# Frame for a 5-inch FPV quadcopter

**Who it's for**
- A firm that rents freestyle quadcopters to clubs and flying schools. Learners crash them daily.
- Its workshop buys bare frames and fits its own motors, electronics and batteries.

**Goals**
- 5,000 frames a year, at a factory cost of no more than €20.
- Damage to the frame at one motor is repaired with hex keys, without replacing the rest of it or taking out the flight electronics.
- Seen from above, no propeller comes within 30° of the camera's line of sight.

**Limits**
- The bare frame fits a case of 240 x 180 x 45 mm.
- Mass 138 g.
- Each motor pulls 16 N. The quadcopter flies at 0.8 kg, of which 0.4 kg is a battery and action camera strapped on top.
- It lands on wet grass and concrete, and no screw of the body touches flat ground.

**What it must take**
- Propellers of 127 mm.
- Motors with M3 holes on circles of 16 or 19 mm, and a shaft clip 7 mm across that stands 2 mm proud.
- Controller boards on a 30.5 mm square, M3, 12 mm high, under 4 mm lock nuts.
- Video transmitter on a 20 mm square, M2, 8 mm high.
- Camera 22 mm wide and 19 mm high and deep, on M2 side screws, tilting up by at least 25°.
- Three 2 mm wires to each motor, two 3.5 mm battery leads, a 4 mm antenna stem and a 20 mm battery strap.

**Maker**
- A sheet-routing and plastics-moulding shop. It stocks no carbon-fibre sheet, so that would be a special order within the cost, and it doesn't print flexible plastics.

# The design

## What the loads come to

Four motors at 16 N lift 64 N. On 0.8 kg that is 80 m/s², so the 0.4 kg payload presses on its deck with 32 N. Crashes will exceed this, and I can't make every part survive them at this price. The parts that break first must therefore be cheap and quick to change.

## Where the motors go

Propellers of 127 mm need more than 127 mm between motors. I take 133 mm fore and aft, which leaves 6 mm between the tips, and 181 mm across. The diagonal is 225 mm.

| Choice | Taken | Alternative | Why it loses |
|---|---|---|---|
| Motor layout | X, 181 x 133 mm | square X, 225 mm diagonal | motors 159 mm apart make the frame about 189 mm long, over the 180 mm limit; propellers come within 23° of the line of sight |
| | | square X, 133 mm sides | propellers sweep to 3 mm from the centre line, into the top deck and battery |
| Arms | four separate | one X-shaped plate | one broken arm scraps all four |
| Sheet | phenolic laminate, but carbon-fibre laminate for the arms | carbon-fibre laminate throughout | stiffer and stronger, but a special order at several times the price; besides the arms, only the clamp plates need its strength |
| Transmitter | in the tail | on top of the controllers | 2 + 12 + 8 + 4 = 26 mm of boards and nuts; the frame grows to 47 mm, over 45 |

In the layout taken, the view from the camera's pivot stays clear to 38° each side.

## Two levels for the boards and camera

A camera 19 mm high and deep, tilted by 25°, is 19 x (cos 25° + sin 25°) = 25 mm tall. The boards and their nuts need only 18 mm. So the nose stands on a lower plate under the arms and the tail on a middle plate over them. One flat top plate then gives 28 mm at the nose and 20 mm behind. The two lower plates overlap only at the centre, where they clamp the arms, and this saves mass.

## Arms that break alone

Each arm is 5.5 mm thick and about 10 mm wide at its waist, and widens to 17 mm at the outer clamp screw. The weakest section is there: 16 N x 82.5 mm over 13.8 mm of net width gives 6 x 1,320 / (13.8 x 5.5²) = 19 MPa. Carbon-fibre laminate bears roughly 400 MPa in bending, and phenolic laminate 100 MPa.

Stiffness decides the material. At the 7 GPa of phenolic laminate and a mean width of 12 mm, the motor would rise by 16 x 82.5³ / (3 x 7,000 x 166) = 2.6 mm at full thrust, which may upset the flight controller. Carbon-fibre laminate, at some 50 GPa, cuts that to 0.36 mm. An arm of 4 mm would bend 2.6 times as far, so I keep 5.5 mm until the thinner sheet named under mass has been worked out.

## The clamp at the centre

Two M3 screws, 18 mm apart, hold each arm. Thrust loads the inner one with 1,320 / 18 = 73 N and the outer one with 89 N. Tightened to 1 N m, a screw clamps with about 1 / (0.2 x 0.003) = 1,700 N, so the joint stays shut. The roots meet on the frame's centre lines round a cross-shaped key, each 0.05 mm short of the lines and the key, so an arm can hardly turn about its screws.

Across the frame's centre line the plates carry 2 x 16 x 90.7 = 2,900 N mm. The lower plate has 33 mm of width there and the middle plate 42 mm, both 2.5 mm thick. Even if they bend separately, that is 6 x 2,900 / (75 x 2.5²) = 37 MPa.

Threads cut in laminate would strip with repeated repairs. Bought press nuts in the middle plate take the screws, so a hex key from below is enough. Under the lower plate, cone washers 9.8 mm across spread the heads' force.

## Boards that stay in

Four M3 x 20 screws come up through press nuts and stand 18.4 mm above the middle plate. That takes the 2 mm nut flange, 0.2 mm of insulating film, the 12 mm stack and a 4 mm lock nut. Their heads are sunk 0.1 mm inside the plate's underside, so an arm slides out beneath them. A repair means taking the cover, skid and motor off the arm, with the motor's wires still soldered, then taking out two clamp screws, easing the neighbours' and pulling the arm outward.

## Top deck and camera

The 2 mm top plate spans 60 mm between the standoffs round the battery. With 32 N taken at one point in the middle, and about 20 mm of width left between windows, it sees 6 x 480 / (20.4 x 2²) = 35 MPa. Its waist locates the strap, which passes between the stack screws.

Two upright plates, 22 mm apart, hold the camera by a pivot slot and a curved slot. They are 0.04 mm taller than the standoffs, so the top plate nips them without screws of their own. Spread in the standoffs' length can use up so small a margin, so the fit is to be tested.

## Soft parts and wires

Eleven soft pieces per frame make 55,000 a year, enough to carry five moulds. All are TPU, and none needs a screw place of its own:

- Wire covers grip the arms' flanks and give the three wires a tunnel 7.2 mm wide and 3.8 mm high.
- The lead clip and antenna holder have eyes 0.3 mm smaller than the 5 mm standoffs that they stretch over.
- Skids share the motors' screws, on either circle: the holes for 16 and 19 mm run together. They are 9.2 mm tall because plate, bumper and screw head reach 2.5 + 3.2 + 1.65 = 7.35 mm below the arms.
- The bumper shares the two front standoffs' screws.

## Materials and processes

| Pieces | Material | Process | What it asks of the shape |
|---|---|---|---|
| Arms | carbon-fibre laminate | routed, with the dust extracted | edges broken by 0.2 mm |
| Lower, middle and top plates | phenolic laminate | routed | rounded windows; edges broken by 0.2 mm |
| Camera plates, key | phenolic laminate | routed, tumbled | reliefs at the tabs' inner corners |
| Covers, skids, bumper, holder, clip | TPU | injection moulded | draft; cored skid and holder; one slide for the clip |
| Standoffs, cone washers | aluminium 6061-T6 | bought | standard M3 |
| Screws, press nuts | steel | bought | hexagon sockets throughout |
| Board film | polyester | bought | punched for the stack screws |

## Order of assembly

1. Stand the eight arm screws on their heads and add washers, lower plate, arms and key. The screws locate the plates and arms.
2. Build the middle plate separately: press nuts, stack screws, board film, short standoffs, then holder and clip. Their eyes turn the standoffs into line before these are screwed tight.
3. Drop this deck over the screws and tighten from below.
4. Add long standoffs, bumper, camera plates and top plate.
5. Push on the covers. The skids go on for good with the motors.

## Check against the brief

The model that follows has none of the changes still asked for below. They hold up its release, and so do the buyer's answers on mass and camera.

- **Thrust and payload:** met by calculation in the sheet, at 19 MPa in the arms, 37 MPa in the clamp plates and 35 MPa in the top plate. The press nuts' seats are to be tested.
- **Size:** met, about 214 x 160 x 41 mm.
- **Mass:** missed, at an estimated 160 g. The soft parts account for about 20 g; I keep them, because they take the landings and guard the wires. The carbon-fibre arms weigh 36 cm³ x 0.17 g/cm³ = 6 g more than phenolic ones would. Saving the 22 g in excess, and the added weight of the pads and stronger clamp plates asked for below, takes thinner carbon-fibre sheet for all but the clamp plates: the lower one must gain strength, as shown below, and in the middle one nut and screw head fill 1.4 + 0.9 = 2.3 mm. Whether that saves enough, and leaves the camera its 25 mm, must be worked out: will the buyer pay for it, or accept 160 g and that added weight?
- **Camera's view:** met, 38°.
- **Camera:** the width is met. The tilt is missed: the slot sweeps 45°, but a 19 mm body pivoted at its middle meets the top plate at little more than 10°. Pivoted 3 mm above its middle, it still clears at 25°, as its lowest corner needs 12.5 x cos 25° + 9.5 x sin 25° = 15.3 of the 17 mm below the pivot. The buyer must say where the camera's screws sit: for a pivot at its middle, and only then, both slots must come down 3 mm, to mid-height, where 14 mm exceeds the 25 / 2 = 12.5 mm needed. The tilt is then to be tested.
- **Propellers:** met, 6 mm between tips.
- **Motors:** met on both circles, with a recess 8 mm across and 3 mm deep for the clip. On the 19 mm circle a screw stands 3.6 mm inside the skid's edge, which leaves 3.6 - 1.7 = 1.9 mm of floor outside its hole.
- **Boards:** both hole patterns and the transmitter's height are met. The controller stack is to be tested, since the inner arm screws' nuts stand as high as those that carry the stack. The lowest board must clear them. A steel tip or nut can short a live board and start a fire, so film covers both, and the arm screws are 12 mm long: they end 1.3 mm below the nuts' tops, where the next stock length, 14 mm, would end 0.7 mm above them. They fill only 0.7 + 1.4 = 2.1 mm of each nut's 3.4 mm, which must be tried at 1 N m. The film is 36 mm square and leaves the outer arm screws' nuts bare: a board wider than 2 x (22.1 - 3.15) = 38 mm can reach over them, and needs a larger film.
- **Wires, leads, antenna and strap:** all have room: 6 mm of wires in the tunnel's 7.2 mm, 7 mm of leads in the clip's 7.6 mm, the 4 mm stem in a 6.2 mm bore, and the 20 mm strap in the 30.5 - 6 = 24.5 mm between lock nuts. The soft parts' grip is to be tested.
- **Ground clearance:** met at rest, with 1.8 mm under the bumper's screws. Missed in a hard landing: the feet's peaks stand 76 mm out from the clamp, and about 3 x 50,000 x 166 x 1.8 / 76³ = 102 N on each bends the arms by that much. Phenolic arms would take only 14 N, but a drop from 5 cm still reaches 102 N: 4 x 102 x 0.0018 / 2 = 0.37 J. Soft pads at the nose and clamp must stand lower than the screws and touch first; drop tests must set their thickness.
- **Repair:** to be tested. Hex keys undo every screw and the boards stay in, but a cable tie on the motor's wires may have to be cut, and the pull past eased neighbours is to be tried. Missed in a hard crash: the clamp plates would break before the arm, and must be changed as shown below.
- **Wet grass and concrete:** to be tested, above all the laminate's cut edges and the arm screws, since steel rusts faster against wet carbon fibre.
- **5,000 a year and €20:** not costed. Stocked laminate, bought metal parts and shared screws serve the cost, but the carbon-fibre arms raise it, as such clamp plates will; moulds serve the volume. Sheet, moulds, bought parts and labour must be priced before release.

Three weak spots remain. A 100 N blow at a motor puts 119 MPa into the arm, which would probably break phenolic laminate but not carbon fibre. The same blow loads the phenolic clamp plates with up to 6 x 100 x 90.7 / (75 x 2.5²) = 116 MPa, more than the 100 MPa they bear. So the plates would break first, while the arm holds to about 340 N. Both plates must be of carbon fibre too, and stronger than 2.5 mm sheet makes them, since at 116 of 400 MPa they would only match the arms. Crash tests must then show that the arms break first. Flexible arms may upset the flight controller, and a quadcopter out of control can injure someone: the carbon-fibre arms must prove steady on a tether. And at 1 N m each press nut bears on only 13 mm² of laminate, about 130 MPa, so that torque needs a trial.

design.py (build123d, millimetres) builds the pieces and their assembly, and ends with product, the parts list, where each made piece names the folder of its shop programs. Its other words: bodies: what moves as one, the first standing still; joins: how the copies of a body hold; joints: a tree, each at 0 in the pose drawn; order: each copy with the way it comes from, and how far; carries: the load of its use; yearly: how many are made in a year; spec: the ratings, loads, sizes and flows of such a product; tools: tool points with their payload.

FILE: design.py
import math

from build123d import *


# 5-inch freestyle quadcopter frame, as it is sold: without motors and electronics. The nose points to +y.
# Outlines are lists of corners (x, y, radius); a symmetric one is given by its right half.

LAMINATE = "phenolic laminate"
ARM_SHEET = "carbon-fibre laminate"  # phenolic arms would bend seven times as far
# Covers, skids, bumper, holder and clip are TPU of 95 Shore A, moulded, since this shop doesn't print it
SOFT = "TPU"
DRAFT = 1.5
SHUT_OFF = 3  # the draft of faces with an opening, where the mould's halves meet

# Sheets and levels
ARM_T = 5.5
LOWER_T = 2.5
MIDDLE_T = 2.5
TOP_T = 2
CAMERA_T = 2
EDGE_BREAK = 0.2
MOUTH = 0.3  # lead-in of the clamp's holes, on the side from which screw or nut enters
SKID_H = 9.2
SHORT_STANDOFF = 20
LONG_STANDOFF = SHORT_STANDOFF + MIDDLE_T + ARM_T
Z_ARM = SKID_H
Z_LOWER = Z_ARM - LOWER_T
Z_MIDDLE = Z_ARM + ARM_T
Z_DECK = Z_MIDDLE + MIDDLE_T
Z_TOP = Z_DECK + SHORT_STANDOFF

# Motor pattern and arm clamp; an arm's sizes run along its axis from the motor
WHEELBASE = 225
MOTOR_ANGLE = 36.3
ARM_ANGLE = 33.8
MOTOR_X = WHEELBASE / 2 * math.cos(math.radians(MOTOR_ANGLE))
MOTOR_Y = WHEELBASE / 2 * math.sin(math.radians(MOTOR_ANGLE))
ARM_AXES = Plane((MOTOR_X, MOTOR_Y, 0)).rotated((0, 0, ARM_ANGLE))
ARM_BOLTS = [(-82.5, 0), (-100.5, 0)]
M3 = 3
M3_PITCH = 0.5
M3_CORE = M3 - M3_PITCH
M3_CLOSE = 3.2
M3_FREE = 3.4

# Motor pad: M3 motor mount on circles of 16 and 19
MOTOR_CIRCLES = (16, 19)
RECESS_D = 8
RECESS_DEPTH = 3
TIP_HOLE_D = 5.5
TIP_HOLE_AT = 12
PAD_TIP = (23.3, 0, 6.5)
PAD = [(7.3, 10.7, 3.5), (0.3, 9.4, 20), (-8.2, 12.4, 4)]
SHANK = [(-12.5, 9, 8), (-22.5, 4.9, 22), (-68, 6.2, 100)]
ROOT_SHOULDER = (-83, 8.6, 2.5)

# The root, in the frame's axes: behind its shoulders it turns in, and leaves an open pocket between front and rear arm
POCKET = (13.8, 11.8, 3)
# The roots meet on the frame's centre lines, round a cross-shaped key
ROOT_NECK = (9.5, 21, 12)
ROOT_GAP = 0.05
ROOT_ALONG = 16.7
ROOT_ACROSS = 10
KEY_LONG = 8
KEY_SHORT = 6
KEY_HALF_W = 2
KEY_R = 1.7
KEY_LEAD = 0.5

# Standoffs: bought M3 hexagon spacers
STANDOFF_AF = 5
STANDOFF_X = 12
STANDOFF_END_Y = 71
STANDOFF_MID_Y = 30
STANDOFF_THREAD = 8
STANDOFF_MOUTH = 3.3
STANDOFF_LAND = STANDOFF_AF / 2 + 0.05
TAIL_POST_TURN = 30
BODY_HALF_W = 15.5

# Cone washer and press nut, both bought. The nut is a broaching nut for laminates: its knurl cuts its own grooves.
WASHER_D = 9.8
WASHER_TOP_D = 7.4
WASHER_H = 3.8
WASHER_RIM = 0.6
WASHER_FLOOR = 0.8
WASHER_BORE = 5.8
NUT_D = 6.3
NUT_H = 2
NUT_SHANK_D = 4.25  # drawn smooth, at the middle of the knurl
NUT_SHANK_L = 1.4  # ends short of the stack screws' seats
NUT_MOUTH_D = 3.4  # the shank's countersink, which takes a screw's run-out
NUT_HOLE = 4.2

# Board patterns: 30.5 x 30.5 M3 for the controller stack, 20 x 20 M2 for the video transmitter.
# Each stack screw comes up through a press nut in the middle plate, and is tightened to 0.5 N m and locked, so that it
# neither leans nor turns. The buyer's boards go over the screws on their own grommets and nuts.
STACK = 30.5
STACK_HEAD_D = 6  # bought ultra-low head, threaded to within a pitch of it
STACK_HEAD_H = 0.8
STACK_SEAT_D = 6.5  # also takes the anvil while the nut is pressed in
STACK_SEAT_DEPTH = STACK_HEAD_H + 0.1
VTX = 20
VTX_Y = -50.3
VTX_HOLE = 2.2
VTX_SINK_D = 4.6

# Insulating film, between the press nuts and the live controller boards
FILM_W = 36
FILM_T = 0.2

# Tabs of the camera plates, and their slots
TAB_PLAY = 0.2  # along and across, for sheet that is up to 0.1 over its thickness
TAB_LEAD = 0.4
TAB_REAR_Y = 38
TAB_FRONT_Y = 63.2
SLOT_L = 6
SLOT_W = CAMERA_T + TAB_PLAY
TAB_L = SLOT_L - TAB_PLAY
RELIEF_D = 1.5
DOGBONE_R = 0.5  # clears the square corners of tabs and slots
DOGBONE = DOGBONE_R / math.sqrt(2)

# Cable-tie slots: centre, length, angle
TIE_W = 1.6
EAR_TIE = (21, 9, 4.2, 63)
TAIL_TIE = (6.3, -70.7, 3.6, 0)

TOP_OUTLINE = [(0, -64.3, 4.5), (7.8, -74.4, 4), (BODY_HALF_W, -74.4, 3.5), (BODY_HALF_W, -28.5, 22), (22.5, -15.2, 6),
               (17.3, 2, 45), (20.3, 16.2, 4), (BODY_HALF_W, 29, 30), (BODY_HALF_W, 74.5, 3.3), (8.9, 74.5, 3.3),
               (7.4, 60.2, 7)]
TOP_CENTRE_WINDOWS = [[(0, 36.3, 1.8), (7.9, 49.3, 1.5), (5.8, 53.6, 1.2), (0, 52.6, 20)],
                      [(0, -43.8, 1.6), (5.4, -25.3, 1.5), (0, -16.3, 2)]]
TOP_SIDE_WINDOWS = [[(3.9, 25.7, 1.2), (3.9, 7.5, 1.2), (12.4, 21.4, 1.1), (8.3, 22.3, 6)],
                    [(12.5, 10.2, 1.1), (4, 0, 2), (4, -11.7, 2), (11.5, -23, 1.8), (16.1, -14.7, 1.5), (12.5, -5.5, 25)],
                    [(9.5, -35, 1.1), (4, -47.5, 2), (4, -58.7, 2), (9.5, -66.3, 1.1)]]

LOWER_OUTLINE = [(0, -15.3, 2), (11.5, -24.3, 5), (24, -27.6, 4), (29, -21.3, 4), (15.3, 4.5, 1.5), (30.2, 19.7, 6.5),
                 (BODY_HALF_W, 38.5, 25), (BODY_HALF_W, 74.8, 2), (0, 77, 12)]
LOWER_CENTRE_WINDOWS = [[(0, 43.8, 1.7), (6.1, 64, 1.5), (0, 68.6, 1.5)],
                        [(0, 16.7, 1.2), (5.8, 21, 1.2), (2, 26.4, 1.5)]]
LOWER_SIDE_WINDOWS = [[(9.7, 53, 1.1), (4.2, 41, 2), (4.2, 33.2, 1.1), (9.7, 39, 1.5)]]

MIDDLE_OUTLINE = [(2, -71.3, 1.8), (3.8, -75.3, 1.2), (BODY_HALF_W, -75.3, 3.5), (BODY_HALF_W, -38, 22), (28.7, -21.3, 3),
                  (21, 3.5, 22), (29.8, 24, 6.5), (19, 29.4, 7), (0, ROOT_ALONG, 1.5)]
MIDDLE_CENTRE_WINDOWS = [[(0, -34.3, 8), (4.6, -33, 1.2), (5.3, -29.5, 1.2), (0, -24.8, 1.5)],
                         [(0, -67.5, 1.5), (5.8, -63.7, 1.3), (0, -50.5, 1.2)]]
MIDDLE_SIDE_WINDOWS = [[(4, -40.8, 1.3), (4, -49.5, 2), (9.4, -55.5, 1.2), (9.4, -46, 2)]]

# Camera plate, as (y, height over the lower plate); M2 camera screws, 22 between the plates. A 19 or 20 camera goes in
CAMERA_REAR = 33
CAMERA_FRONT = 68
CAMERA_NIP = 0.04  # taller than the standoffs, so that the top plate's screws clamp it
CAMERA_H = LONG_STANDOFF + CAMERA_NIP
CAMERA_ROOT_R = 0.7
CAMERA_LOWER_BAY = [(39, 0, 2), (45.5, 3.6, 3), (51.5, 3.6, 3), (58, 0, 1)]
CAMERA_FRONT_BAY = [(CAMERA_FRONT, 6.3, 1), (63.5, 9, 2), (63.5, 18.8, 2), (CAMERA_FRONT, 21.2, 1)]
CAMERA_UPPER_BAY = [(58.8, CAMERA_H, 0.5), (52, 24.5, 3), (45, 24.5, 3), (42.2, CAMERA_H, 0.3)]
CAMERA_REAR_BAY = [(CAMERA_REAR, 20.8, 1), (39.3, 16, 2.5), (39.3, 10.3, 2.5), (CAMERA_REAR, 5.8, 1)]
PIVOT = (54.5, 17)
PIVOT_W = 2.2
PIVOT_L = 3
TILT_R = 6.2
TILT_ARC = 45

# Wire cover, along the arm and up from its top face
COVER_FROM = -64.3
COVER_TO = -17.8
COVER_END_R = 19.2
COVER_WALL = 1.2
COVER_LEDGE = 1.6
COVER_SKIRT = 4.7
COVER_OUT = 0.9  # a free skirt's outside, beyond the arm's flank
COVER_GRIP = (0.5, 0.8)  # a free skirt stands so far inside the arm's flank, at the ledge and at its lip
COVER_MOUTH = 0.1  # the lead-in opens so far beyond the flank
COVER_LEAD = 1.5  # the lead-in's height
TUNNEL_W = 9.6
TUNNEL_H = 5

# Skid, along the arm and down from its underside
SKID_HEEL = (-16.2, 0, 14)
SKID_SHOULDER = (-12.6, 8.9, 6)
SKID_RIM = 1.2
SKID_BLEND = 2
# sections: place, half width at the rim, half width of the crest, height
SKID_BACK = [(-15.5, 8, 1, 5.8), (-11, 11.1, 1.2, 8), (-6.5, 12.2, 1.6, 9.3)]
SKID_FRONT = [(-4.5, 11.7, 1.9, 8.9), (-2, 10.8, 3, 7), (0.5, 10.3, 4.8, 5), (3, 10.3, 6.8, 3.5)]
SKID_HOLLOW = [(5.5, 10.6, 7.4, 3.2), (8, 10.4, 7, 3.4), (10, 9.3, 5.2, 4.6)]
SKID_TOE = [(14, 7, 3.8, 3.4), (18.2, 4.6, 2.4, 0.6)]
SKID_BORE_D = 6
SKID_FLOOR = 1.8
# the peak is cored out from the flat face
SKID_CORE = [(-13.8, 0, 2), (-12.4, 4.6, 1), (-10.4, 4.6, 0.9), (-8.6, 1.2, 2), (-2.2, 1.2, 1)]
SKID_CORE_H = 3.8
SKID_CORE_R = 0.6

# Bumper
BUMPER_T = 3.2
BUMPER_OUTLINE = [(0, 72.2, 3), (11.5, 66, 4), (15.8, 69, 4), (15.8, 76.6, 4), (0, 81.4, 36)]
LIP_HALF_W = 14.2
BUMPER_EDGE = 0.5
LIP_PLAY = 0.2

# Antenna holder, from the line of the tail standoffs. Its boss guides the antenna's stem, up to 6 across, through the
# notch of the middle plate; two cable ties through the slots take the pull off the lead.
HOLDER_T = 3
HOLDER_EYE_D = 8.8
HOLDER_FRONT = 3.6
HOLDER_KNEE = (13, -2.8)
HOLDER_BACK = (7.5, -9.1)
HOLDER_TOE = 0.7
HOLDER_TIE = (6.8, 3.4)  # centre, length
HOLDER_CORE = [(4.4, -1.5, 0.6), (4.4, -4.3, 0.6), (11, -4.3, 0.6), (8.1, -1.5, 0.6)]  # evens the wall, from below
HOLDER_CORE_H = 1.2
BOSS_FACE = (0, 2.2, 3.2)
BOSS_TILT = 60  # from upright
BOSS_AXES = Plane(BOSS_FACE).rotated((-BOSS_TILT, 0, 0))
BOSS_D = 9.1
BOSS_TAIL_D = 7
BOSS_L = 16
BOSS_ROUND = 1.3
BOSS_BLEND = 0.8
BOSS_BORE = 6.2  # open toward the middle plate, and through the rear edge

# The closed eyes of holder and clip stretch over the standoffs
EYE_AF = STANDOFF_AF - 0.3
LEAD_IN = 0.4

# Clip for the battery lead, between the forward tail standoffs and up against the top plate
CLIP_T = 4.2
CLIP_H = 9.8
CLIP_SLEEVE_D = 7
CLIP_SHOULDER = (7.8, 4.8, 0.6)
CLIP_CROWN = (4, CLIP_H, 2)
CLIP_BORE_W = 7.6  # two silicone leads of 14 AWG, side by side
CLIP_BORE_H = 5.6
CLIP_BORE_Z = 5.6
CLIP_MOUTH = 3

# Screws; all go in with a threadlocker that is safe for plastics, which isn't drawn
ARM_SCREW_L = 12  # ends below the press nuts' tops, clear of the boards
STACK_SCREW_L = 20
POST_SCREW_L = 8
BUMPER_SCREW_L = 12
SCREW_POINT = 0.35

STANDING = (Align.CENTER, Align.CENTER, Align.MIN)


def flipped(corners, sx=1, sy=1):
    return [(sx * x, sy * y, r) for x, y, r in corners]


def whole(half):
    """The corners of an outline that is symmetric about the y axis."""
    return half + flipped([c for c in reversed(half) if c[0]], sx=-1)


def windows(centre, side):
    return [whole(w) for w in centre] + side + [flipped(w, sx=-1) for w in side]


def blends(corners):
    """Anticlockwise round an outline, each corner's arc: its start, end, centre and radius (negative if hollow)."""
    if sum(a[0] * b[1] - b[0] * a[1] for a, b in zip(corners, corners[1:] + corners[:1])) < 0:
        corners = corners[::-1]
    points, arcs = [Vector(x, y) for x, y, _ in corners], []
    for k, corner in enumerate(points):
        come, go = (corner - points[k - 1]).normalized(), (points[(k + 1) % len(points)] - corner).normalized()
        turn = math.atan2(come.cross(go).Z, come.dot(go))
        radius = math.copysign(corners[k][2], turn)
        leg = radius * math.tan(turn / 2)
        start = corner - come * leg
        arcs.append((start, corner + go * leg, start + Vector(-come.Y, come.X) * radius, radius))
    return arcs


def rounded(corners, plane=Plane.XY):
    """A sketch of the outline through the corners, each with its radius."""
    arcs = blends(corners)
    with BuildSketch(plane) as sketch:
        with BuildLine():
            for before, (start, end, _, radius) in zip(arcs[-1:] + arcs, arcs):
                Line(before[1], start)
                if radius:
                    RadiusArc(start, end, -radius)
        make_face()
    return sketch.sketch


def pair(x, y):
    return [(x, y), (-x, y)]


def four(x, y):
    return pair(x, y) + pair(x, -y)


def on_arm(x, y, radius):
    """A corner of the frame in the front right arm's own axes."""
    point = ARM_AXES.to_local_coords(Vector(x, y))
    return point.X, point.Y, radius


CLAMP_HOLES = [p for bolt in ARM_BOLTS for p in four(*tuple(ARM_AXES.from_local_coords(bolt))[:2])]
NOSE_POSTS = pair(STANDOFF_X, STANDOFF_END_Y) + pair(STANDOFF_X, STANDOFF_MID_Y)
TAIL_POSTS = pair(STANDOFF_X, -STANDOFF_END_Y) + pair(STANDOFF_X, -STANDOFF_MID_Y)
STACK_HOLES = four(STACK / 2, STACK / 2)
NUT_HOLES = CLAMP_HOLES + STACK_HOLES
VTX_HOLES = [(x, VTX_Y + y) for x, y in four(VTX / 2, VTX / 2)]
MOTOR_HOLES = [p for d in MOTOR_CIRCLES for p in four(d / 2 / math.sqrt(2), d / 2 / math.sqrt(2))]
LOWER_SLOTS = pair(STANDOFF_X, TAB_FRONT_Y)
TOP_SLOTS = LOWER_SLOTS + pair(STANDOFF_X, TAB_REAR_Y)
TIE_SLOTS = [(side * x, y, length, side * angle) for x, y, length, angle in (EAR_TIE, TAIL_TIE) for side in (1, -1)]


def slot_reliefs(slots):
    """Centres of the reliefs that clear the two inner corners of each tab slot."""
    return [(x - math.copysign(SLOT_W / 2, x), y + end * (SLOT_L - RELIEF_D) / 2) for x, y in slots for end in (1, -1)]


def tab_slots(slots):
    """A sketch of the tab slots, with their reliefs and dogbones."""
    with BuildSketch() as sketch:
        with Locations(*slots):
            Rectangle(SLOT_W, SLOT_L)
            with GridLocations(SLOT_W - 2 * DOGBONE, SLOT_L - 2 * DOGBONE, 2, 2):
                Circle(DOGBONE_R)
        with Locations(*slot_reliefs(slots)):
            Circle(RELIEF_D / 2)
    return sketch.sketch


def arm_outline(hand=1):
    side = PAD + SHANK + [ROOT_SHOULDER]
    face = KEY_HALF_W + ROOT_GAP
    root = [ROOT_NECK, (ROOT_GAP, ROOT_ALONG, 1), (ROOT_GAP, KEY_LONG + ROOT_GAP, 0.2), (face, KEY_LONG + ROOT_GAP, KEY_R),
            (face, face, KEY_R), (KEY_SHORT + ROOT_GAP, face, KEY_R), (KEY_SHORT + ROOT_GAP, ROOT_GAP, 0.2),
            (ROOT_ACROSS, ROOT_GAP, 1), POCKET]
    return flipped([PAD_TIP] + side + [on_arm(*c) for c in root] + flipped(side[::-1], sy=-1), sy=hand)


def key_outline():
    quarter = [(KEY_SHORT, KEY_HALF_W, KEY_R), (KEY_HALF_W, KEY_HALF_W, KEY_R), (KEY_HALF_W, KEY_LONG, KEY_R)]
    return whole(flipped(quarter[::-1], sy=-1) + quarter)


def tab(y, foot, height):
    """A tab's corners, from its rear root to its front root; a negative height points down."""
    tip = foot + height
    return [(y - TAB_L / 2, foot, CAMERA_ROOT_R), (y - TAB_L / 2, tip, TAB_LEAD), (y + TAB_L / 2, tip, TAB_LEAD),
            (y + TAB_L / 2, foot, CAMERA_ROOT_R)]


CAMERA_TABS = [(TAB_FRONT_Y, 0, -LOWER_T), *[(y, CAMERA_H, TOP_T - CAMERA_NIP) for y in (TAB_FRONT_Y, TAB_REAR_Y)]]
CAMERA_RELIEFS = [(y + end * (TAB_L / 2 + DOGBONE), foot + math.copysign(DOGBONE, height))
                  for y, foot, height in CAMERA_TABS for end in (1, -1)]


def camera_outline():
    lower, front, rear = (tab(*t) for t in CAMERA_TABS)
    return ([(CAMERA_REAR, 0, 0.5)] + CAMERA_LOWER_BAY + lower + [(CAMERA_FRONT, 0, 0.3)] + CAMERA_FRONT_BAY
            + [(CAMERA_FRONT, CAMERA_H, 0.3)] + front[::-1] + CAMERA_UPPER_BAY + rear[::-1]
            + [(CAMERA_REAR, CAMERA_H, 0.3)] + CAMERA_REAR_BAY)


def sheet_edges(part):
    """The edges of both faces: left sharp, they cut wires, strap and fingers."""
    return part.faces().filter_by(Plane.XY).edges()


def from_below(points):
    return Locations(*[Location((x, y, 0), (180, 0, 0)) for x, y in points])


def make_right_arm():
    """Front right and rear left."""
    with BuildPart() as arm:
        extrude(rounded(arm_outline()), ARM_T)
        chamfer(sheet_edges(arm), EDGE_BREAK)
        with BuildSketch():
            with Locations(*MOTOR_HOLES):
                Circle(M3_CLOSE / 2)
            with Locations((TIP_HOLE_AT, 0)):
                Circle(TIP_HOLE_D / 2)
        extrude(amount=ARM_T, mode=Mode.SUBTRACT)
        with from_below(ARM_BOLTS):
            CounterSinkHole(M3_CLOSE / 2, M3_CLOSE / 2 + MOUTH, counter_sink_angle=90)
        # room for the clip on the motor's shaft
        with Locations((0, 0, ARM_T)):
            Hole(RECESS_D / 2, RECESS_DEPTH)
    return arm.part


def make_left_arm():
    """Front left and rear right: the mirror image."""
    with BuildPart() as arm:
        add(make_right_arm())
        mirror(about=Plane.XZ, mode=Mode.REPLACE)
    return arm.part


def make_key():
    with BuildPart() as key:
        extrude(rounded(key_outline()), ARM_T)
        chamfer(key.faces().sort_by(Axis.Z)[0].edges(), KEY_LEAD)
    return key.part


def make_lower_plate():
    with BuildPart() as plate:
        extrude(rounded(whole(LOWER_OUTLINE)), LOWER_T)
        for window in windows(LOWER_CENTRE_WINDOWS, LOWER_SIDE_WINDOWS):
            extrude(rounded(window), LOWER_T, mode=Mode.SUBTRACT)
        chamfer(sheet_edges(plate), EDGE_BREAK)
        extrude(tab_slots(LOWER_SLOTS), LOWER_T, mode=Mode.SUBTRACT)
        with Locations(*NOSE_POSTS):
            Hole(M3_CLOSE / 2)
        with from_below(CLAMP_HOLES):
            CounterSinkHole(M3_CLOSE / 2, M3_CLOSE / 2 + MOUTH, counter_sink_angle=90)
    return plate.part


def make_middle_plate():
    with BuildPart() as plate:
        extrude(rounded(whole(MIDDLE_OUTLINE)), MIDDLE_T)
        for window in windows(MIDDLE_CENTRE_WINDOWS, MIDDLE_SIDE_WINDOWS):
            extrude(rounded(window), MIDDLE_T, mode=Mode.SUBTRACT)
        chamfer(sheet_edges(plate), EDGE_BREAK)
        with BuildSketch():
            for x, y, length, angle in TIE_SLOTS:
                with Locations((x, y)):
                    SlotOverall(length, TIE_W, rotation=angle)
        extrude(amount=MIDDLE_T, mode=Mode.SUBTRACT)
        with Locations(*[(x, y, MIDDLE_T) for x, y in NUT_HOLES]):
            CounterSinkHole(NUT_HOLE / 2, NUT_HOLE / 2 + MOUTH, counter_sink_angle=90)
        with Locations(*TAIL_POSTS):
            Hole(M3_CLOSE / 2)
        # the stack screws lie flush in the underside, so that an arm comes out under them
        with from_below(STACK_HOLES):
            Hole(STACK_SEAT_D / 2, STACK_SEAT_DEPTH)
        with from_below(VTX_HOLES):
            CounterSinkHole(VTX_HOLE / 2, VTX_SINK_D / 2, counter_sink_angle=90)
    return plate.part


def make_top_plate():
    with BuildPart() as plate:
        extrude(rounded(whole(TOP_OUTLINE)), TOP_T)
        for window in windows(TOP_CENTRE_WINDOWS, TOP_SIDE_WINDOWS):
            extrude(rounded(window), TOP_T, mode=Mode.SUBTRACT)
        chamfer(sheet_edges(plate), EDGE_BREAK)
        extrude(tab_slots(TOP_SLOTS), TOP_T, mode=Mode.SUBTRACT)
        with Locations(*NOSE_POSTS, *TAIL_POSTS):
            Hole(M3_CLOSE / 2)
    return plate.part


def make_camera_plate():
    with BuildPart() as plate:
        extrude(rounded(camera_outline()), CAMERA_T)
        with BuildSketch():
            with Locations(*CAMERA_RELIEFS):
                Circle(DOGBONE_R)
            with Locations(PIVOT):
                SlotOverall(PIVOT_L, PIVOT_W, rotation=90)
            with BuildLine(mode=Mode.PRIVATE) as swing:
                CenterArc(PIVOT, TILT_R, -90, TILT_ARC)
            SlotArc(swing.edge(), PIVOT_W)
        extrude(amount=CAMERA_T, mode=Mode.SUBTRACT)
    return plate.part


def lean(height, angle=DRAFT):
    return height * math.tan(math.radians(angle))


def waist(z, away):
    """The arm's shank at height z, with both its sides moved out by `away`."""
    side = [(x, y + away, r) for x, y, r in [(*SHANK[0][:2], 0), *SHANK[1:], (*ROOT_SHOULDER[:2], 0)]]
    return rounded(side + flipped(side[::-1], sy=-1), Plane.XY.offset(z))


def roof(width, low, high):
    """A sketch of the tunnel's section, `width` across at the top, beyond the cover's inner end."""
    corners = [(width / 2 + lean(high - low), low, 0), (width / 2, high, EDGE_BREAK)]
    return rounded(whole(corners), Plane.YZ.offset(ROOT_SHOULDER[0]))


def cover_body():
    """The wire cover's outside."""
    height = COVER_SKIRT + TUNNEL_H
    with BuildPart() as body:
        # skirts and ledge follow the arm's waist
        loft([waist(-COVER_SKIRT, COVER_OUT + lean(COVER_SKIRT)), waist(COVER_LEDGE, COVER_OUT - lean(COVER_LEDGE))], ruled=True)
        extrude(roof(TUNNEL_W, 0, TUNNEL_H), SHANK[0][0] - ROOT_SHOULDER[0])
        with BuildSketch(Plane.XZ):
            Polygon((COVER_FROM, -COVER_SKIRT), (COVER_TO, -COVER_SKIRT), (COVER_TO, TUNNEL_H),
                    (COVER_FROM + lean(height, SHUT_OFF), TUNNEL_H), align=None)
        extrude(amount=2 * TUNNEL_W, both=True, mode=Mode.INTERSECT)
        # the end clears the motor's bell
        with Locations((0, 0, -COVER_SKIRT)):
            Cone(COVER_END_R, COVER_END_R + lean(height, SHUT_OFF), height, align=STANDING, mode=Mode.SUBTRACT)
    return body.part


def make_wire_cover():
    ledge, lip = COVER_GRIP
    inside = [(0, -ledge), (COVER_LEAD - COVER_SKIRT, -lip), (-COVER_SKIRT, COVER_MOUTH)]
    with BuildPart() as cover:
        add(cover_body())
        # room for the arm; the skirts toe in, and have a lead-in
        loft([waist(*row) for row in inside], ruled=True, mode=Mode.SUBTRACT)
        # tunnel for the motor's three wires
        extrude(roof(TUNNEL_W - 2 * COVER_WALL, -COVER_WALL, TUNNEL_H - COVER_WALL), -ROOT_SHOULDER[0], mode=Mode.SUBTRACT)
    return cover.part


def skid_section(x, width, crest, height):
    rim = min(SKID_RIM, height / 2)
    return rounded(whole([(width + lean(rim + SKID_RIM), -SKID_RIM, 0), (width, rim, 0), (crest, height, SKID_BLEND)]),
                   Plane.YZ.offset(x))


def along_x(half):
    """The corners of an outline that is symmetric about the x axis."""
    return half + flipped([c for c in reversed(half) if c[1]], sy=-1)


def skid_core():
    """The hollow under the skid's peak."""
    with BuildPart() as core:
        extrude(rounded(along_x(SKID_CORE)), SKID_CORE_H, taper=SHUT_OFF)
        fillet(core.faces().sort_by(Axis.Z)[-1].edges(), SKID_CORE_R)
    return core.part


def make_skid():
    """Built on its flat face, peak up."""
    runs = [SKID_BACK, SKID_BACK[-1:] + SKID_FRONT, SKID_FRONT[-1:] + SKID_HOLLOW, SKID_HOLLOW[-1:] + SKID_TOE]
    with BuildPart() as skid:
        for rows in runs:
            loft([skid_section(*row) for row in rows])
        extrude(rounded(along_x([PAD_TIP, *PAD, SKID_SHOULDER, SKID_HEEL])), SKID_H, taper=DRAFT, mode=Mode.INTERSECT)
        add(skid_core(), mode=Mode.SUBTRACT)
        # for the buyer's four M3 x 10 motor screws on either circle, with their heads sunk; the holes run together
        with Locations(*[(x, y, SKID_FLOOR) for x, y in MOTOR_HOLES]):
            Cone(SKID_BORE_D / 2, SKID_BORE_D / 2 + lean(SKID_H), SKID_H, align=STANDING, mode=Mode.SUBTRACT)
        with Locations(*MOTOR_HOLES):
            Hole(M3_FREE / 2)
    return skid.part


def make_bumper():
    seat = Plane.XY.offset(BUMPER_T)
    outline = rounded(whole(BUMPER_OUTLINE), seat)
    with BuildPart() as bumper:
        extrude(outline, LOWER_T, taper=DRAFT)
        fillet(bumper.faces().sort_by(Axis.Z)[-1].edges(), BUMPER_EDGE)
        # all but the lip lies under the lower plate
        extrude(offset(rounded(whole(LOWER_OUTLINE), seat), LIP_PLAY, mode=Mode.PRIVATE), LOWER_T, mode=Mode.SUBTRACT)
        with Locations(*[(side * (LIP_HALF_W + BODY_HALF_W / 2), STANDOFF_END_Y, BUMPER_T) for side in (1, -1)]):
            Box(BODY_HALF_W, 2 * BODY_HALF_W, LOWER_T, align=STANDING, mode=Mode.SUBTRACT)
        extrude(outline, -BUMPER_T, taper=DRAFT)
        chamfer(bumper.faces().sort_by(Axis.Z)[0].edges(), BUMPER_EDGE)
        with Locations(*pair(STANDOFF_X, STANDOFF_END_Y)):
            Hole(M3_FREE / 2)
    return bumper.part


def eye_bores(height):
    """The bores of the two eyes that grip the standoffs, with a lead-in at the lower end."""
    with BuildPart() as bores:
        for z, flare in ((0, LEAD_IN), (2 * LEAD_IN, 0), (height, 0)):
            with BuildSketch(Plane.XY.offset(z)):
                with Locations((STANDOFF_X, 0)):
                    RegularPolygon(EYE_AF / 2 + flare, 6, major_radius=False, rotation=TAIL_POST_TURN)
        loft(ruled=True)
        mirror(about=Plane.YZ)
    return bores.part


def holder_body():
    """The antenna holder's outside."""
    with BuildPart() as plan:
        extrude(rounded(whole([(*HOLDER_BACK, 1), (*HOLDER_KNEE, 0), (STANDOFF_X, HOLDER_FRONT, 0)])), BOSS_D, taper=SHUT_OFF)
        with Locations(*pair(STANDOFF_X, 0)):
            Cone(HOLDER_EYE_D / 2, HOLDER_EYE_D / 2 - lean(BOSS_D), BOSS_D, align=STANDING)
    with BuildPart() as boss:
        with BuildSketch(Plane(BOSS_FACE, x_dir=BOSS_AXES.y_dir, z_dir=BOSS_AXES.x_dir)):
            with BuildLine():
                nose = JernArc((BOSS_D / 2 - BOSS_ROUND, 0), (1, 0), BOSS_ROUND, -90)
                flank = TangentArc(nose @ 1, (BOSS_TAIL_D / 2, -BOSS_L), tangent=(0, -1))
                Polyline(flank @ 1, (0, -BOSS_L), (0, 0), nose @ 0)
            make_face()
        revolve(axis=Axis(BOSS_FACE, BOSS_AXES.z_dir))
    knee, toe = Vector(HOLDER_KNEE[1], HOLDER_T), Vector(HOLDER_BACK[1], HOLDER_TOE)
    far = knee + (toe - knee) * 3
    with BuildPart() as body:
        # the plate slopes down behind the standoffs, and the dome dies away in that slope
        section = [(far.X, -BOSS_L, 0), (BOSS_D, -BOSS_L, 0), (BOSS_D, HOLDER_T, 0), (knee.X, knee.Y, HOLDER_T), (far.X, far.Y, 0)]
        extrude(rounded(section, Plane.YZ), STANDOFF_X + HOLDER_EYE_D, both=True)
        add(boss.part)
        fillet(body.edges(Select.NEW), BOSS_BLEND)
        add(plan.part, mode=Mode.INTERSECT)
    return body.part


def make_antenna_holder():
    with BuildPart() as holder:
        add(holder_body())
        with BuildSketch(BOSS_AXES):
            with BuildLine():
                arch = CenterArc((0, 0), BOSS_BORE / 2, 180, 180)
                foot = BOSS_BORE / 2 + lean(BOSS_D)
                Polyline(arch @ 1, (foot, BOSS_D), (-foot, BOSS_D), arch @ 0)
            make_face()
        extrude(amount=2 * BOSS_D, both=True, mode=Mode.SUBTRACT)
        with BuildSketch():
            with Locations(*pair(HOLDER_TIE[0], TAIL_TIE[1] + STANDOFF_END_Y)):
                SlotOverall(HOLDER_TIE[1], TIE_W)
        extrude(amount=BOSS_D, mode=Mode.SUBTRACT)
        for pocket in windows([], [HOLDER_CORE]):
            extrude(rounded(pocket), HOLDER_CORE_H, taper=SHUT_OFF, mode=Mode.SUBTRACT)
        add(eye_bores(HOLDER_T), mode=Mode.SUBTRACT)
    return holder.part


def make_lead_clip():
    side = whole([(STANDOFF_X, 0, 0), (STANDOFF_X, CLIP_SHOULDER[1], 0), CLIP_SHOULDER, CLIP_CROWN])
    with BuildPart() as clip:
        extrude(rounded(side, Plane.XZ), CLIP_T / 2, both=True)
        with BuildSketch(Plane.XZ):
            with Locations((0, CLIP_BORE_Z)):
                SlotOverall(CLIP_BORE_W, CLIP_BORE_H)
                Rectangle(CLIP_MOUTH, CLIP_H, align=(Align.CENTER, Align.MIN))
        extrude(amount=CLIP_T, both=True, mode=Mode.SUBTRACT)
        with Locations(*pair(STANDOFF_X, 0)):
            Cylinder(CLIP_SLEEVE_D / 2, CLIP_H, align=STANDING)
        add(eye_bores(CLIP_H), mode=Mode.SUBTRACT)
    return clip.part


# Bought parts
def make_standoff(length):
    with BuildPart() as post:
        with BuildSketch():
            RegularPolygon(STANDOFF_AF / 2, 6, major_radius=False)
        extrude(amount=length)
        # the corners are turned off at both ends
        with BuildSketch(Plane.XZ):
            Polygon((0, 0), (STANDOFF_LAND, 0), (STANDOFF_LAND + 1, 1), (STANDOFF_LAND + 1, length - 1),
                    (STANDOFF_LAND, length), (0, length), align=None)
        revolve(axis=Axis.Z, mode=Mode.INTERSECT)
        Hole(M3_CORE / 2)
        with Locations(Location((0, 0, length)), Location((0, 0, 0), (180, 0, 0))):
            CounterSinkHole(M3 / 2, STANDOFF_MOUTH / 2, STANDOFF_THREAD, 90)
    return post.part


def make_long_standoff():
    return make_standoff(LONG_STANDOFF)


def make_short_standoff():
    return make_standoff(SHORT_STANDOFF)


def make_cone_washer():
    with BuildPart() as washer:
        with BuildSketch(Plane.XZ):
            Polygon((M3_CLOSE / 2, 0), (WASHER_D / 2, 0), (WASHER_D / 2, WASHER_RIM), (WASHER_TOP_D / 2, WASHER_H),
                    (WASHER_BORE / 2, WASHER_H), (WASHER_BORE / 2, WASHER_FLOOR), (M3_CLOSE / 2, WASHER_FLOOR), align=None)
        revolve(axis=Axis.Z)
        chamfer(washer.faces().sort_by(Axis.Z)[-1].inner_wires().edges(), EDGE_BREAK)
    return washer.part


def make_screw(length, head, socket_af, socket_z):
    """An M3 screw whose head has the half section given, from the bearing face up."""
    with BuildPart() as screw:
        with BuildSketch(Plane.XZ):
            Polygon((0, -length), (M3 / 2 - SCREW_POINT, -length), (M3 / 2, SCREW_POINT - length), *head, (0, head[-1][1]), align=None)
        revolve(axis=Axis.Z)
        with BuildSketch(Plane.XY.offset(socket_z)):
            RegularPolygon(socket_af / 2, 6, major_radius=False)
        extrude(amount=M3, mode=Mode.SUBTRACT)
    return screw.part


def make_arm_screw():
    """ISO 4762."""
    return make_screw(ARM_SCREW_L, [(1.5, 0), (2.75, 0), (2.75, 2.7), (2.5, 3)], 2.5, 1.35)


def make_stack_screw():
    """Ultra-low head, with a hexagon socket."""
    return make_screw(STACK_SCREW_L, [(M3 / 2, 0), (STACK_HEAD_D / 2, 0), (STACK_HEAD_D / 2, STACK_HEAD_H)], 1.5, -0.7)


def make_button_screw(length):
    """ISO 7380."""
    with BuildPart() as screw:
        with BuildSketch(Plane.XZ):
            with BuildLine():
                Polyline((1.2, 1.65), (0, 1.65), (0, -length), (M3 / 2 - SCREW_POINT, -length),
                         (M3 / 2, SCREW_POINT - length), (M3 / 2, 0), (2.85, 0), (2.85, 0.25))
                RadiusArc((2.85, 0.25), (1.2, 1.65), -3.2)
            make_face()
        revolve(axis=Axis.Z)
        with BuildSketch(Plane.XY.offset(0.6)):
            RegularPolygon(1, 6, major_radius=False)
        extrude(amount=M3, mode=Mode.SUBTRACT)
    return screw.part


def make_press_nut():
    with BuildPart() as nut:
        Cylinder(NUT_D / 2, NUT_H, align=STANDING)
        fillet(nut.edges().sort_by(Axis.Z)[-1], 0.4)
        Cylinder(NUT_SHANK_D / 2, NUT_SHANK_L, align=(Align.CENTER, Align.CENTER, Align.MAX))
        chamfer(nut.edges().sort_by(Axis.Z)[0], 0.3)
        with Locations((0, 0, NUT_H)):
            CounterSinkHole(M3 / 2, M3 / 2 + 0.25, counter_sink_angle=90)
        with Locations(Location((0, 0, -NUT_SHANK_L), (180, 0, 0))):
            CounterSinkHole(M3 / 2, NUT_MOUTH_D / 2, counter_sink_angle=90)
    return nut.part


def make_board_film():
    with BuildPart() as film:
        Box(FILM_W, FILM_W, FILM_T, align=STANDING)
        with Locations(*STACK_HOLES):
            Hole(M3_FREE / 2)
    return film.part


def arm_place(sx, sy, z):
    """An arm's axes in the quadrant with these signs."""
    return Location((sx * MOTOR_X, sy * MOTOR_Y, z), (0, 0, sy * (ARM_ANGLE if sx > 0 else 180 - ARM_ANGLE)))

RIGHT_ARMS = [(1, 1), (-1, -1)]
LEFT_ARMS = [(-1, 1), (1, -1)]
DOWN = Rot(180, 0, 0)

if __name__ == "__main__":
    right_arm, left_arm, cover, skid = make_right_arm(), make_left_arm(), make_wire_cover(), make_skid()
    long_post, short_post, camera_plate = make_long_standoff(), make_short_standoff(), make_camera_plate()
    washer, arm_screw, press_nut = make_cone_washer(), make_arm_screw(), make_press_nut()
    stack_screw = make_stack_screw()
    post_screw, bumper_screw = make_button_screw(POST_SCREW_L), make_button_screw(BUMPER_SCREW_L)
    assembly = Compound(children=[
        Location((0, 0, Z_LOWER)) * make_lower_plate(),  # Lower plate-1
        Location((0, 0, Z_MIDDLE)) * make_middle_plate(),  # Middle plate-1
        Location((0, 0, Z_TOP)) * make_top_plate(),  # Top plate-1
        Location((0, 0, Z_ARM)) * make_key(),  # Key-1
        *[arm_place(*q, Z_ARM) * right_arm for q in RIGHT_ARMS],  # Right arm
        *[arm_place(*q, Z_ARM) * left_arm for q in LEFT_ARMS],  # Left arm
        *[Plane.YZ.location * Pos(0, Z_ARM, x - CAMERA_T / 2) * camera_plate for x in (STANDOFF_X, -STANDOFF_X)],  # Camera plate
        *[Pos(x, y, Z_ARM) * long_post for x, y in NOSE_POSTS],  # Long standoff
        *[Pos(x, y, Z_DECK) * Rot(0, 0, TAIL_POST_TURN) * short_post for x, y in TAIL_POSTS],  # Short standoff
        *[Pos(x, y, Z_LOWER) * DOWN * washer for x, y in CLAMP_HOLES],  # Cone washer
        *[Pos(x, y, Z_LOWER - WASHER_FLOOR) * DOWN * arm_screw for x, y in CLAMP_HOLES],  # Arm screw
        *[Pos(x, y, Z_DECK) * press_nut for x, y in NUT_HOLES],  # Press nut
        *[Pos(x, y, Z_MIDDLE + STACK_SEAT_DEPTH) * DOWN * stack_screw for x, y in STACK_HOLES],  # Stack screw
        *[Pos(x, y, Z_TOP + TOP_T) * post_screw for x, y in NOSE_POSTS + TAIL_POSTS],  # Standoff screw
        *[Pos(x, y, Z_MIDDLE) * DOWN * post_screw for x, y in TAIL_POSTS],  # Standoff screw
        *[Pos(x, y, Z_LOWER) * DOWN * post_screw for x, y in NOSE_POSTS[2:]],  # Standoff screw
        *[Pos(x, y, Z_LOWER - BUMPER_T) * DOWN * bumper_screw for x, y in NOSE_POSTS[:2]],  # Bumper screw
        Location((0, 0, Z_LOWER - BUMPER_T)) * make_bumper(),  # Bumper-1
        Location((0, -STANDOFF_END_Y, Z_DECK)) * make_antenna_holder(),  # Antenna holder-1
        Location((0, -STANDOFF_MID_Y, Z_TOP - CLIP_H)) * make_lead_clip(),  # Lead clip-1
        Location((0, 0, Z_DECK + NUT_H)) * make_board_film(),  # Board film-1
        *[arm_place(*q, Z_MIDDLE) * cover for q in RIGHT_ARMS + LEFT_ARMS],  # Wire cover
        *[arm_place(*q, Z_ARM) * DOWN * skid for q in RIGHT_ARMS + LEFT_ARMS],  # Skid
    ])


def copies(name, first, last):
    return [f"{name}-{n}" for n in range(first, last + 1)]


def made(folder, material, finish, **more):
    return {"folder": folder, "material": material, "finish": finish, **more}


def bought_alloy(name, grams, **more):
    return {"bought": name, "material": "aluminium 6061-T6", "finish": "#202022 anodised", "grams": grams, **more}


def standoff(length, grams):
    threads = [{"male": False, "d": M3, "pitch": M3_PITCH, "from": [0, 0, a], "to": [0, 0, b]}
               for a, b in ((0, STANDOFF_THREAD), (length, length - STANDOFF_THREAD))]
    return bought_alloy(f"hexagon spacer M3 x {length:g}, female at both ends, {STANDOFF_AF} AF", grams, threads=threads)


CARBON, RED, BLACK = "#3c3d40 plastic", "#d8143c plastic", "#1c1c1e plastic"
ARMS = copies("Right arm", 1, 2) + copies("Left arm", 1, 2)
ABOVE, BELOW = [0, 0, 1], [0, 0, -1]
PAYLOAD_KG = 0.4
FLYING_KG = 0.8  # with motors, boards and that payload
THRUST = 16  # N, of one 2207 motor with a 5-inch propeller

product = {
    "name": "5-inch FPV quadcopter frame",
    "yearly": 5000,
    "pieces": {
        "Lower plate": made("lower_plate", LAMINATE, CARBON),
        "Middle plate": made("middle_plate", LAMINATE, CARBON),
        "Top plate": made("top_plate", LAMINATE, CARBON),
        "Key": made("key", LAMINATE, CARBON),
        "Right arm": made("right_arm", ARM_SHEET, CARBON),
        "Left arm": made("left_arm", ARM_SHEET, CARBON),
        "Camera plate": made("camera_plate", LAMINATE, CARBON),
        "Bumper": made("bumper", SOFT, RED),
        "Antenna holder": made("antenna_holder", SOFT, RED),
        "Lead clip": made("lead_clip", SOFT, BLACK),
        "Wire cover": made("wire_cover", SOFT, BLACK),
        "Skid": made("skid", SOFT, RED),
        "Long standoff": standoff(LONG_STANDOFF, 1.2),
        "Short standoff": standoff(SHORT_STANDOFF, 0.8),
        "Cone washer": bought_alloy("cone washer for an M3 socket head", 0.4),
        "Board film": {"bought": f"punched polyester film {FILM_W} x {FILM_W} x {FILM_T}", "material": "PET", "finish": BLACK, "grams": 0.35},
        "Arm screw": {"bought": f"ISO4762 M3x{ARM_SCREW_L}", "finish": "blackened steel"},
        "Standoff screw": {"bought": f"ISO7380 M3x{POST_SCREW_L}", "finish": "blackened steel"},
        "Bumper screw": {"bought": f"ISO7380 M3x{BUMPER_SCREW_L}", "finish": "blackened steel"},
        "Stack screw": {"bought": f"ultra-low head socket screw M3 x {STACK_SCREW_L}", "finish": "zinc steel", "material": "steel", "grams": 1.1,
                        "threads": [{"male": True, "d": M3, "pitch": M3_PITCH, "from": [0, 0, 0], "to": [0, 0, -STACK_SCREW_L]}]},
        "Press nut": {"bought": "knurled broaching press nut M3", "finish": "zinc steel", "material": "steel", "grams": 0.45,
                      "threads": [{"male": False, "d": M3, "pitch": M3_PITCH, "from": [0, 0, NUT_H], "to": [0, 0, -NUT_SHANK_L]}]},
    },
    "bodies": {"frame": []},
    "joins": [
        *[[nut, "Middle plate-1", "press"] for nut in copies("Press nut", 1, len(NUT_HOLES))],
        # each cover's skirts spring apart on its arm, and cling to it
        *[[c, arm, "clamp"] for c, arm in zip(copies("Wire cover", 1, 4), ARMS)],
        # the bare frame only stands on its skids; in use the motors' screws, which the kit lacks, hold them
        *[[arm, s, "rests"] for s, arm in zip(copies("Skid", 1, 4), ARMS)],
        # the eyes are stretched by 6%, and cling to the standoffs
        *[["Antenna holder-1", post, "press"] for post in copies("Short standoff", 1, 2)],
        *[["Lead clip-1", post, "press"] for post in copies("Short standoff", 3, 4)],
        # the film lies on the stack's nuts, and its screws keep it there; in use the boards hold it down
        *[["Board film-1", nut, "rests"] for nut in copies("Press nut", len(CLAMP_HOLES) + 1, len(NUT_HOLES))],
    ],
    # nothing on the bare frame moves: its buyer adds the rotors, the camera and the wiring
    "joints": [],
    "order": [
        # the arm screws stand on their heads in their washers, and locate the lower plate, the arms and the deck
        {"put": copies("Arm screw", 1, 8)},
        {"put": copies("Cone washer", 1, 8), "from": ABOVE, "travel": 20},
        {"put": ["Lower plate-1"], "from": ABOVE, "travel": 20},
        *[{"put": [arm], "from": ABOVE, "travel": 15} for arm in ARMS],
        {"put": ["Key-1"], "from": ABOVE, "travel": 10},
        {"group": "deck", "steps": [
            {"put": ["Middle plate-1"]},
            {"put": copies("Press nut", 1, len(NUT_HOLES)), "from": ABOVE, "travel": 10},
            {"put": copies("Stack screw", 1, 4), "from": BELOW, "travel": 25},
            {"put": ["Board film-1"], "from": ABOVE, "travel": 25},
            {"put": copies("Short standoff", 1, 4), "from": ABOVE, "travel": 25},
            # the eyes turn the standoffs' flats into line before their screws are tightened
            {"put": ["Antenna holder-1", "Lead clip-1"], "from": ABOVE, "travel": 25},
            {"put": copies("Standoff screw", 9, 12), "from": BELOW, "travel": 15}]},
        # its nut holes drop over the screws' tips; the screws are then turned from below, and draw it down
        {"put": ["@deck"], "from": ABOVE, "travel": 15},
        {"put": copies("Long standoff", 1, 4), "from": ABOVE, "travel": 30},
        {"put": copies("Standoff screw", 13, 14), "from": BELOW, "travel": 15},
        {"put": ["Bumper-1"], "from": BELOW, "travel": 10},
        {"put": copies("Bumper screw", 1, 2), "from": BELOW, "travel": 15},
        {"put": copies("Camera plate", 1, 2), "from": ABOVE, "travel": 35},
        {"put": ["Top plate-1"], "from": ABOVE, "travel": 10},
        {"put": copies("Standoff screw", 1, 8), "from": ABOVE, "travel": 15},
        {"put": copies("Wire cover", 1, 4), "from": ABOVE, "travel": 10},
        {"put": copies("Skid", 1, 4), "from": BELOW, "travel": 10},
    ],
    # the frame has no tool flange; its payload is strapped to the top plate
    "tools": [{"on": "Top plate-1", "at": [0, 0, Z_TOP + TOP_T], "payload_kg": PAYLOAD_KG}],
    "carries": [{"on": ["Top plate-1"], "newtons": 4 * THRUST * PAYLOAD_KG / FLYING_KG}],  # at full throttle
    "spec": {"grams": 138,
             "mates": [["Middle plate-1", f"holes {STACK}"], ["Middle plate-1", f"holes {VTX}"],
                       *[[arm, f"PCD {d}"] for arm in ARMS[::2] for d in MOTOR_CIRCLES]],
             "loads": [{"on": arm, "newtons": THRUST, "way": ABOVE, "at": [sx * MOTOR_X, sy * MOTOR_Y, Z_MIDDLE]}
                       for arm, (sx, sy) in zip(ARMS, RIGHT_ARMS + LEFT_ARMS)]},
}
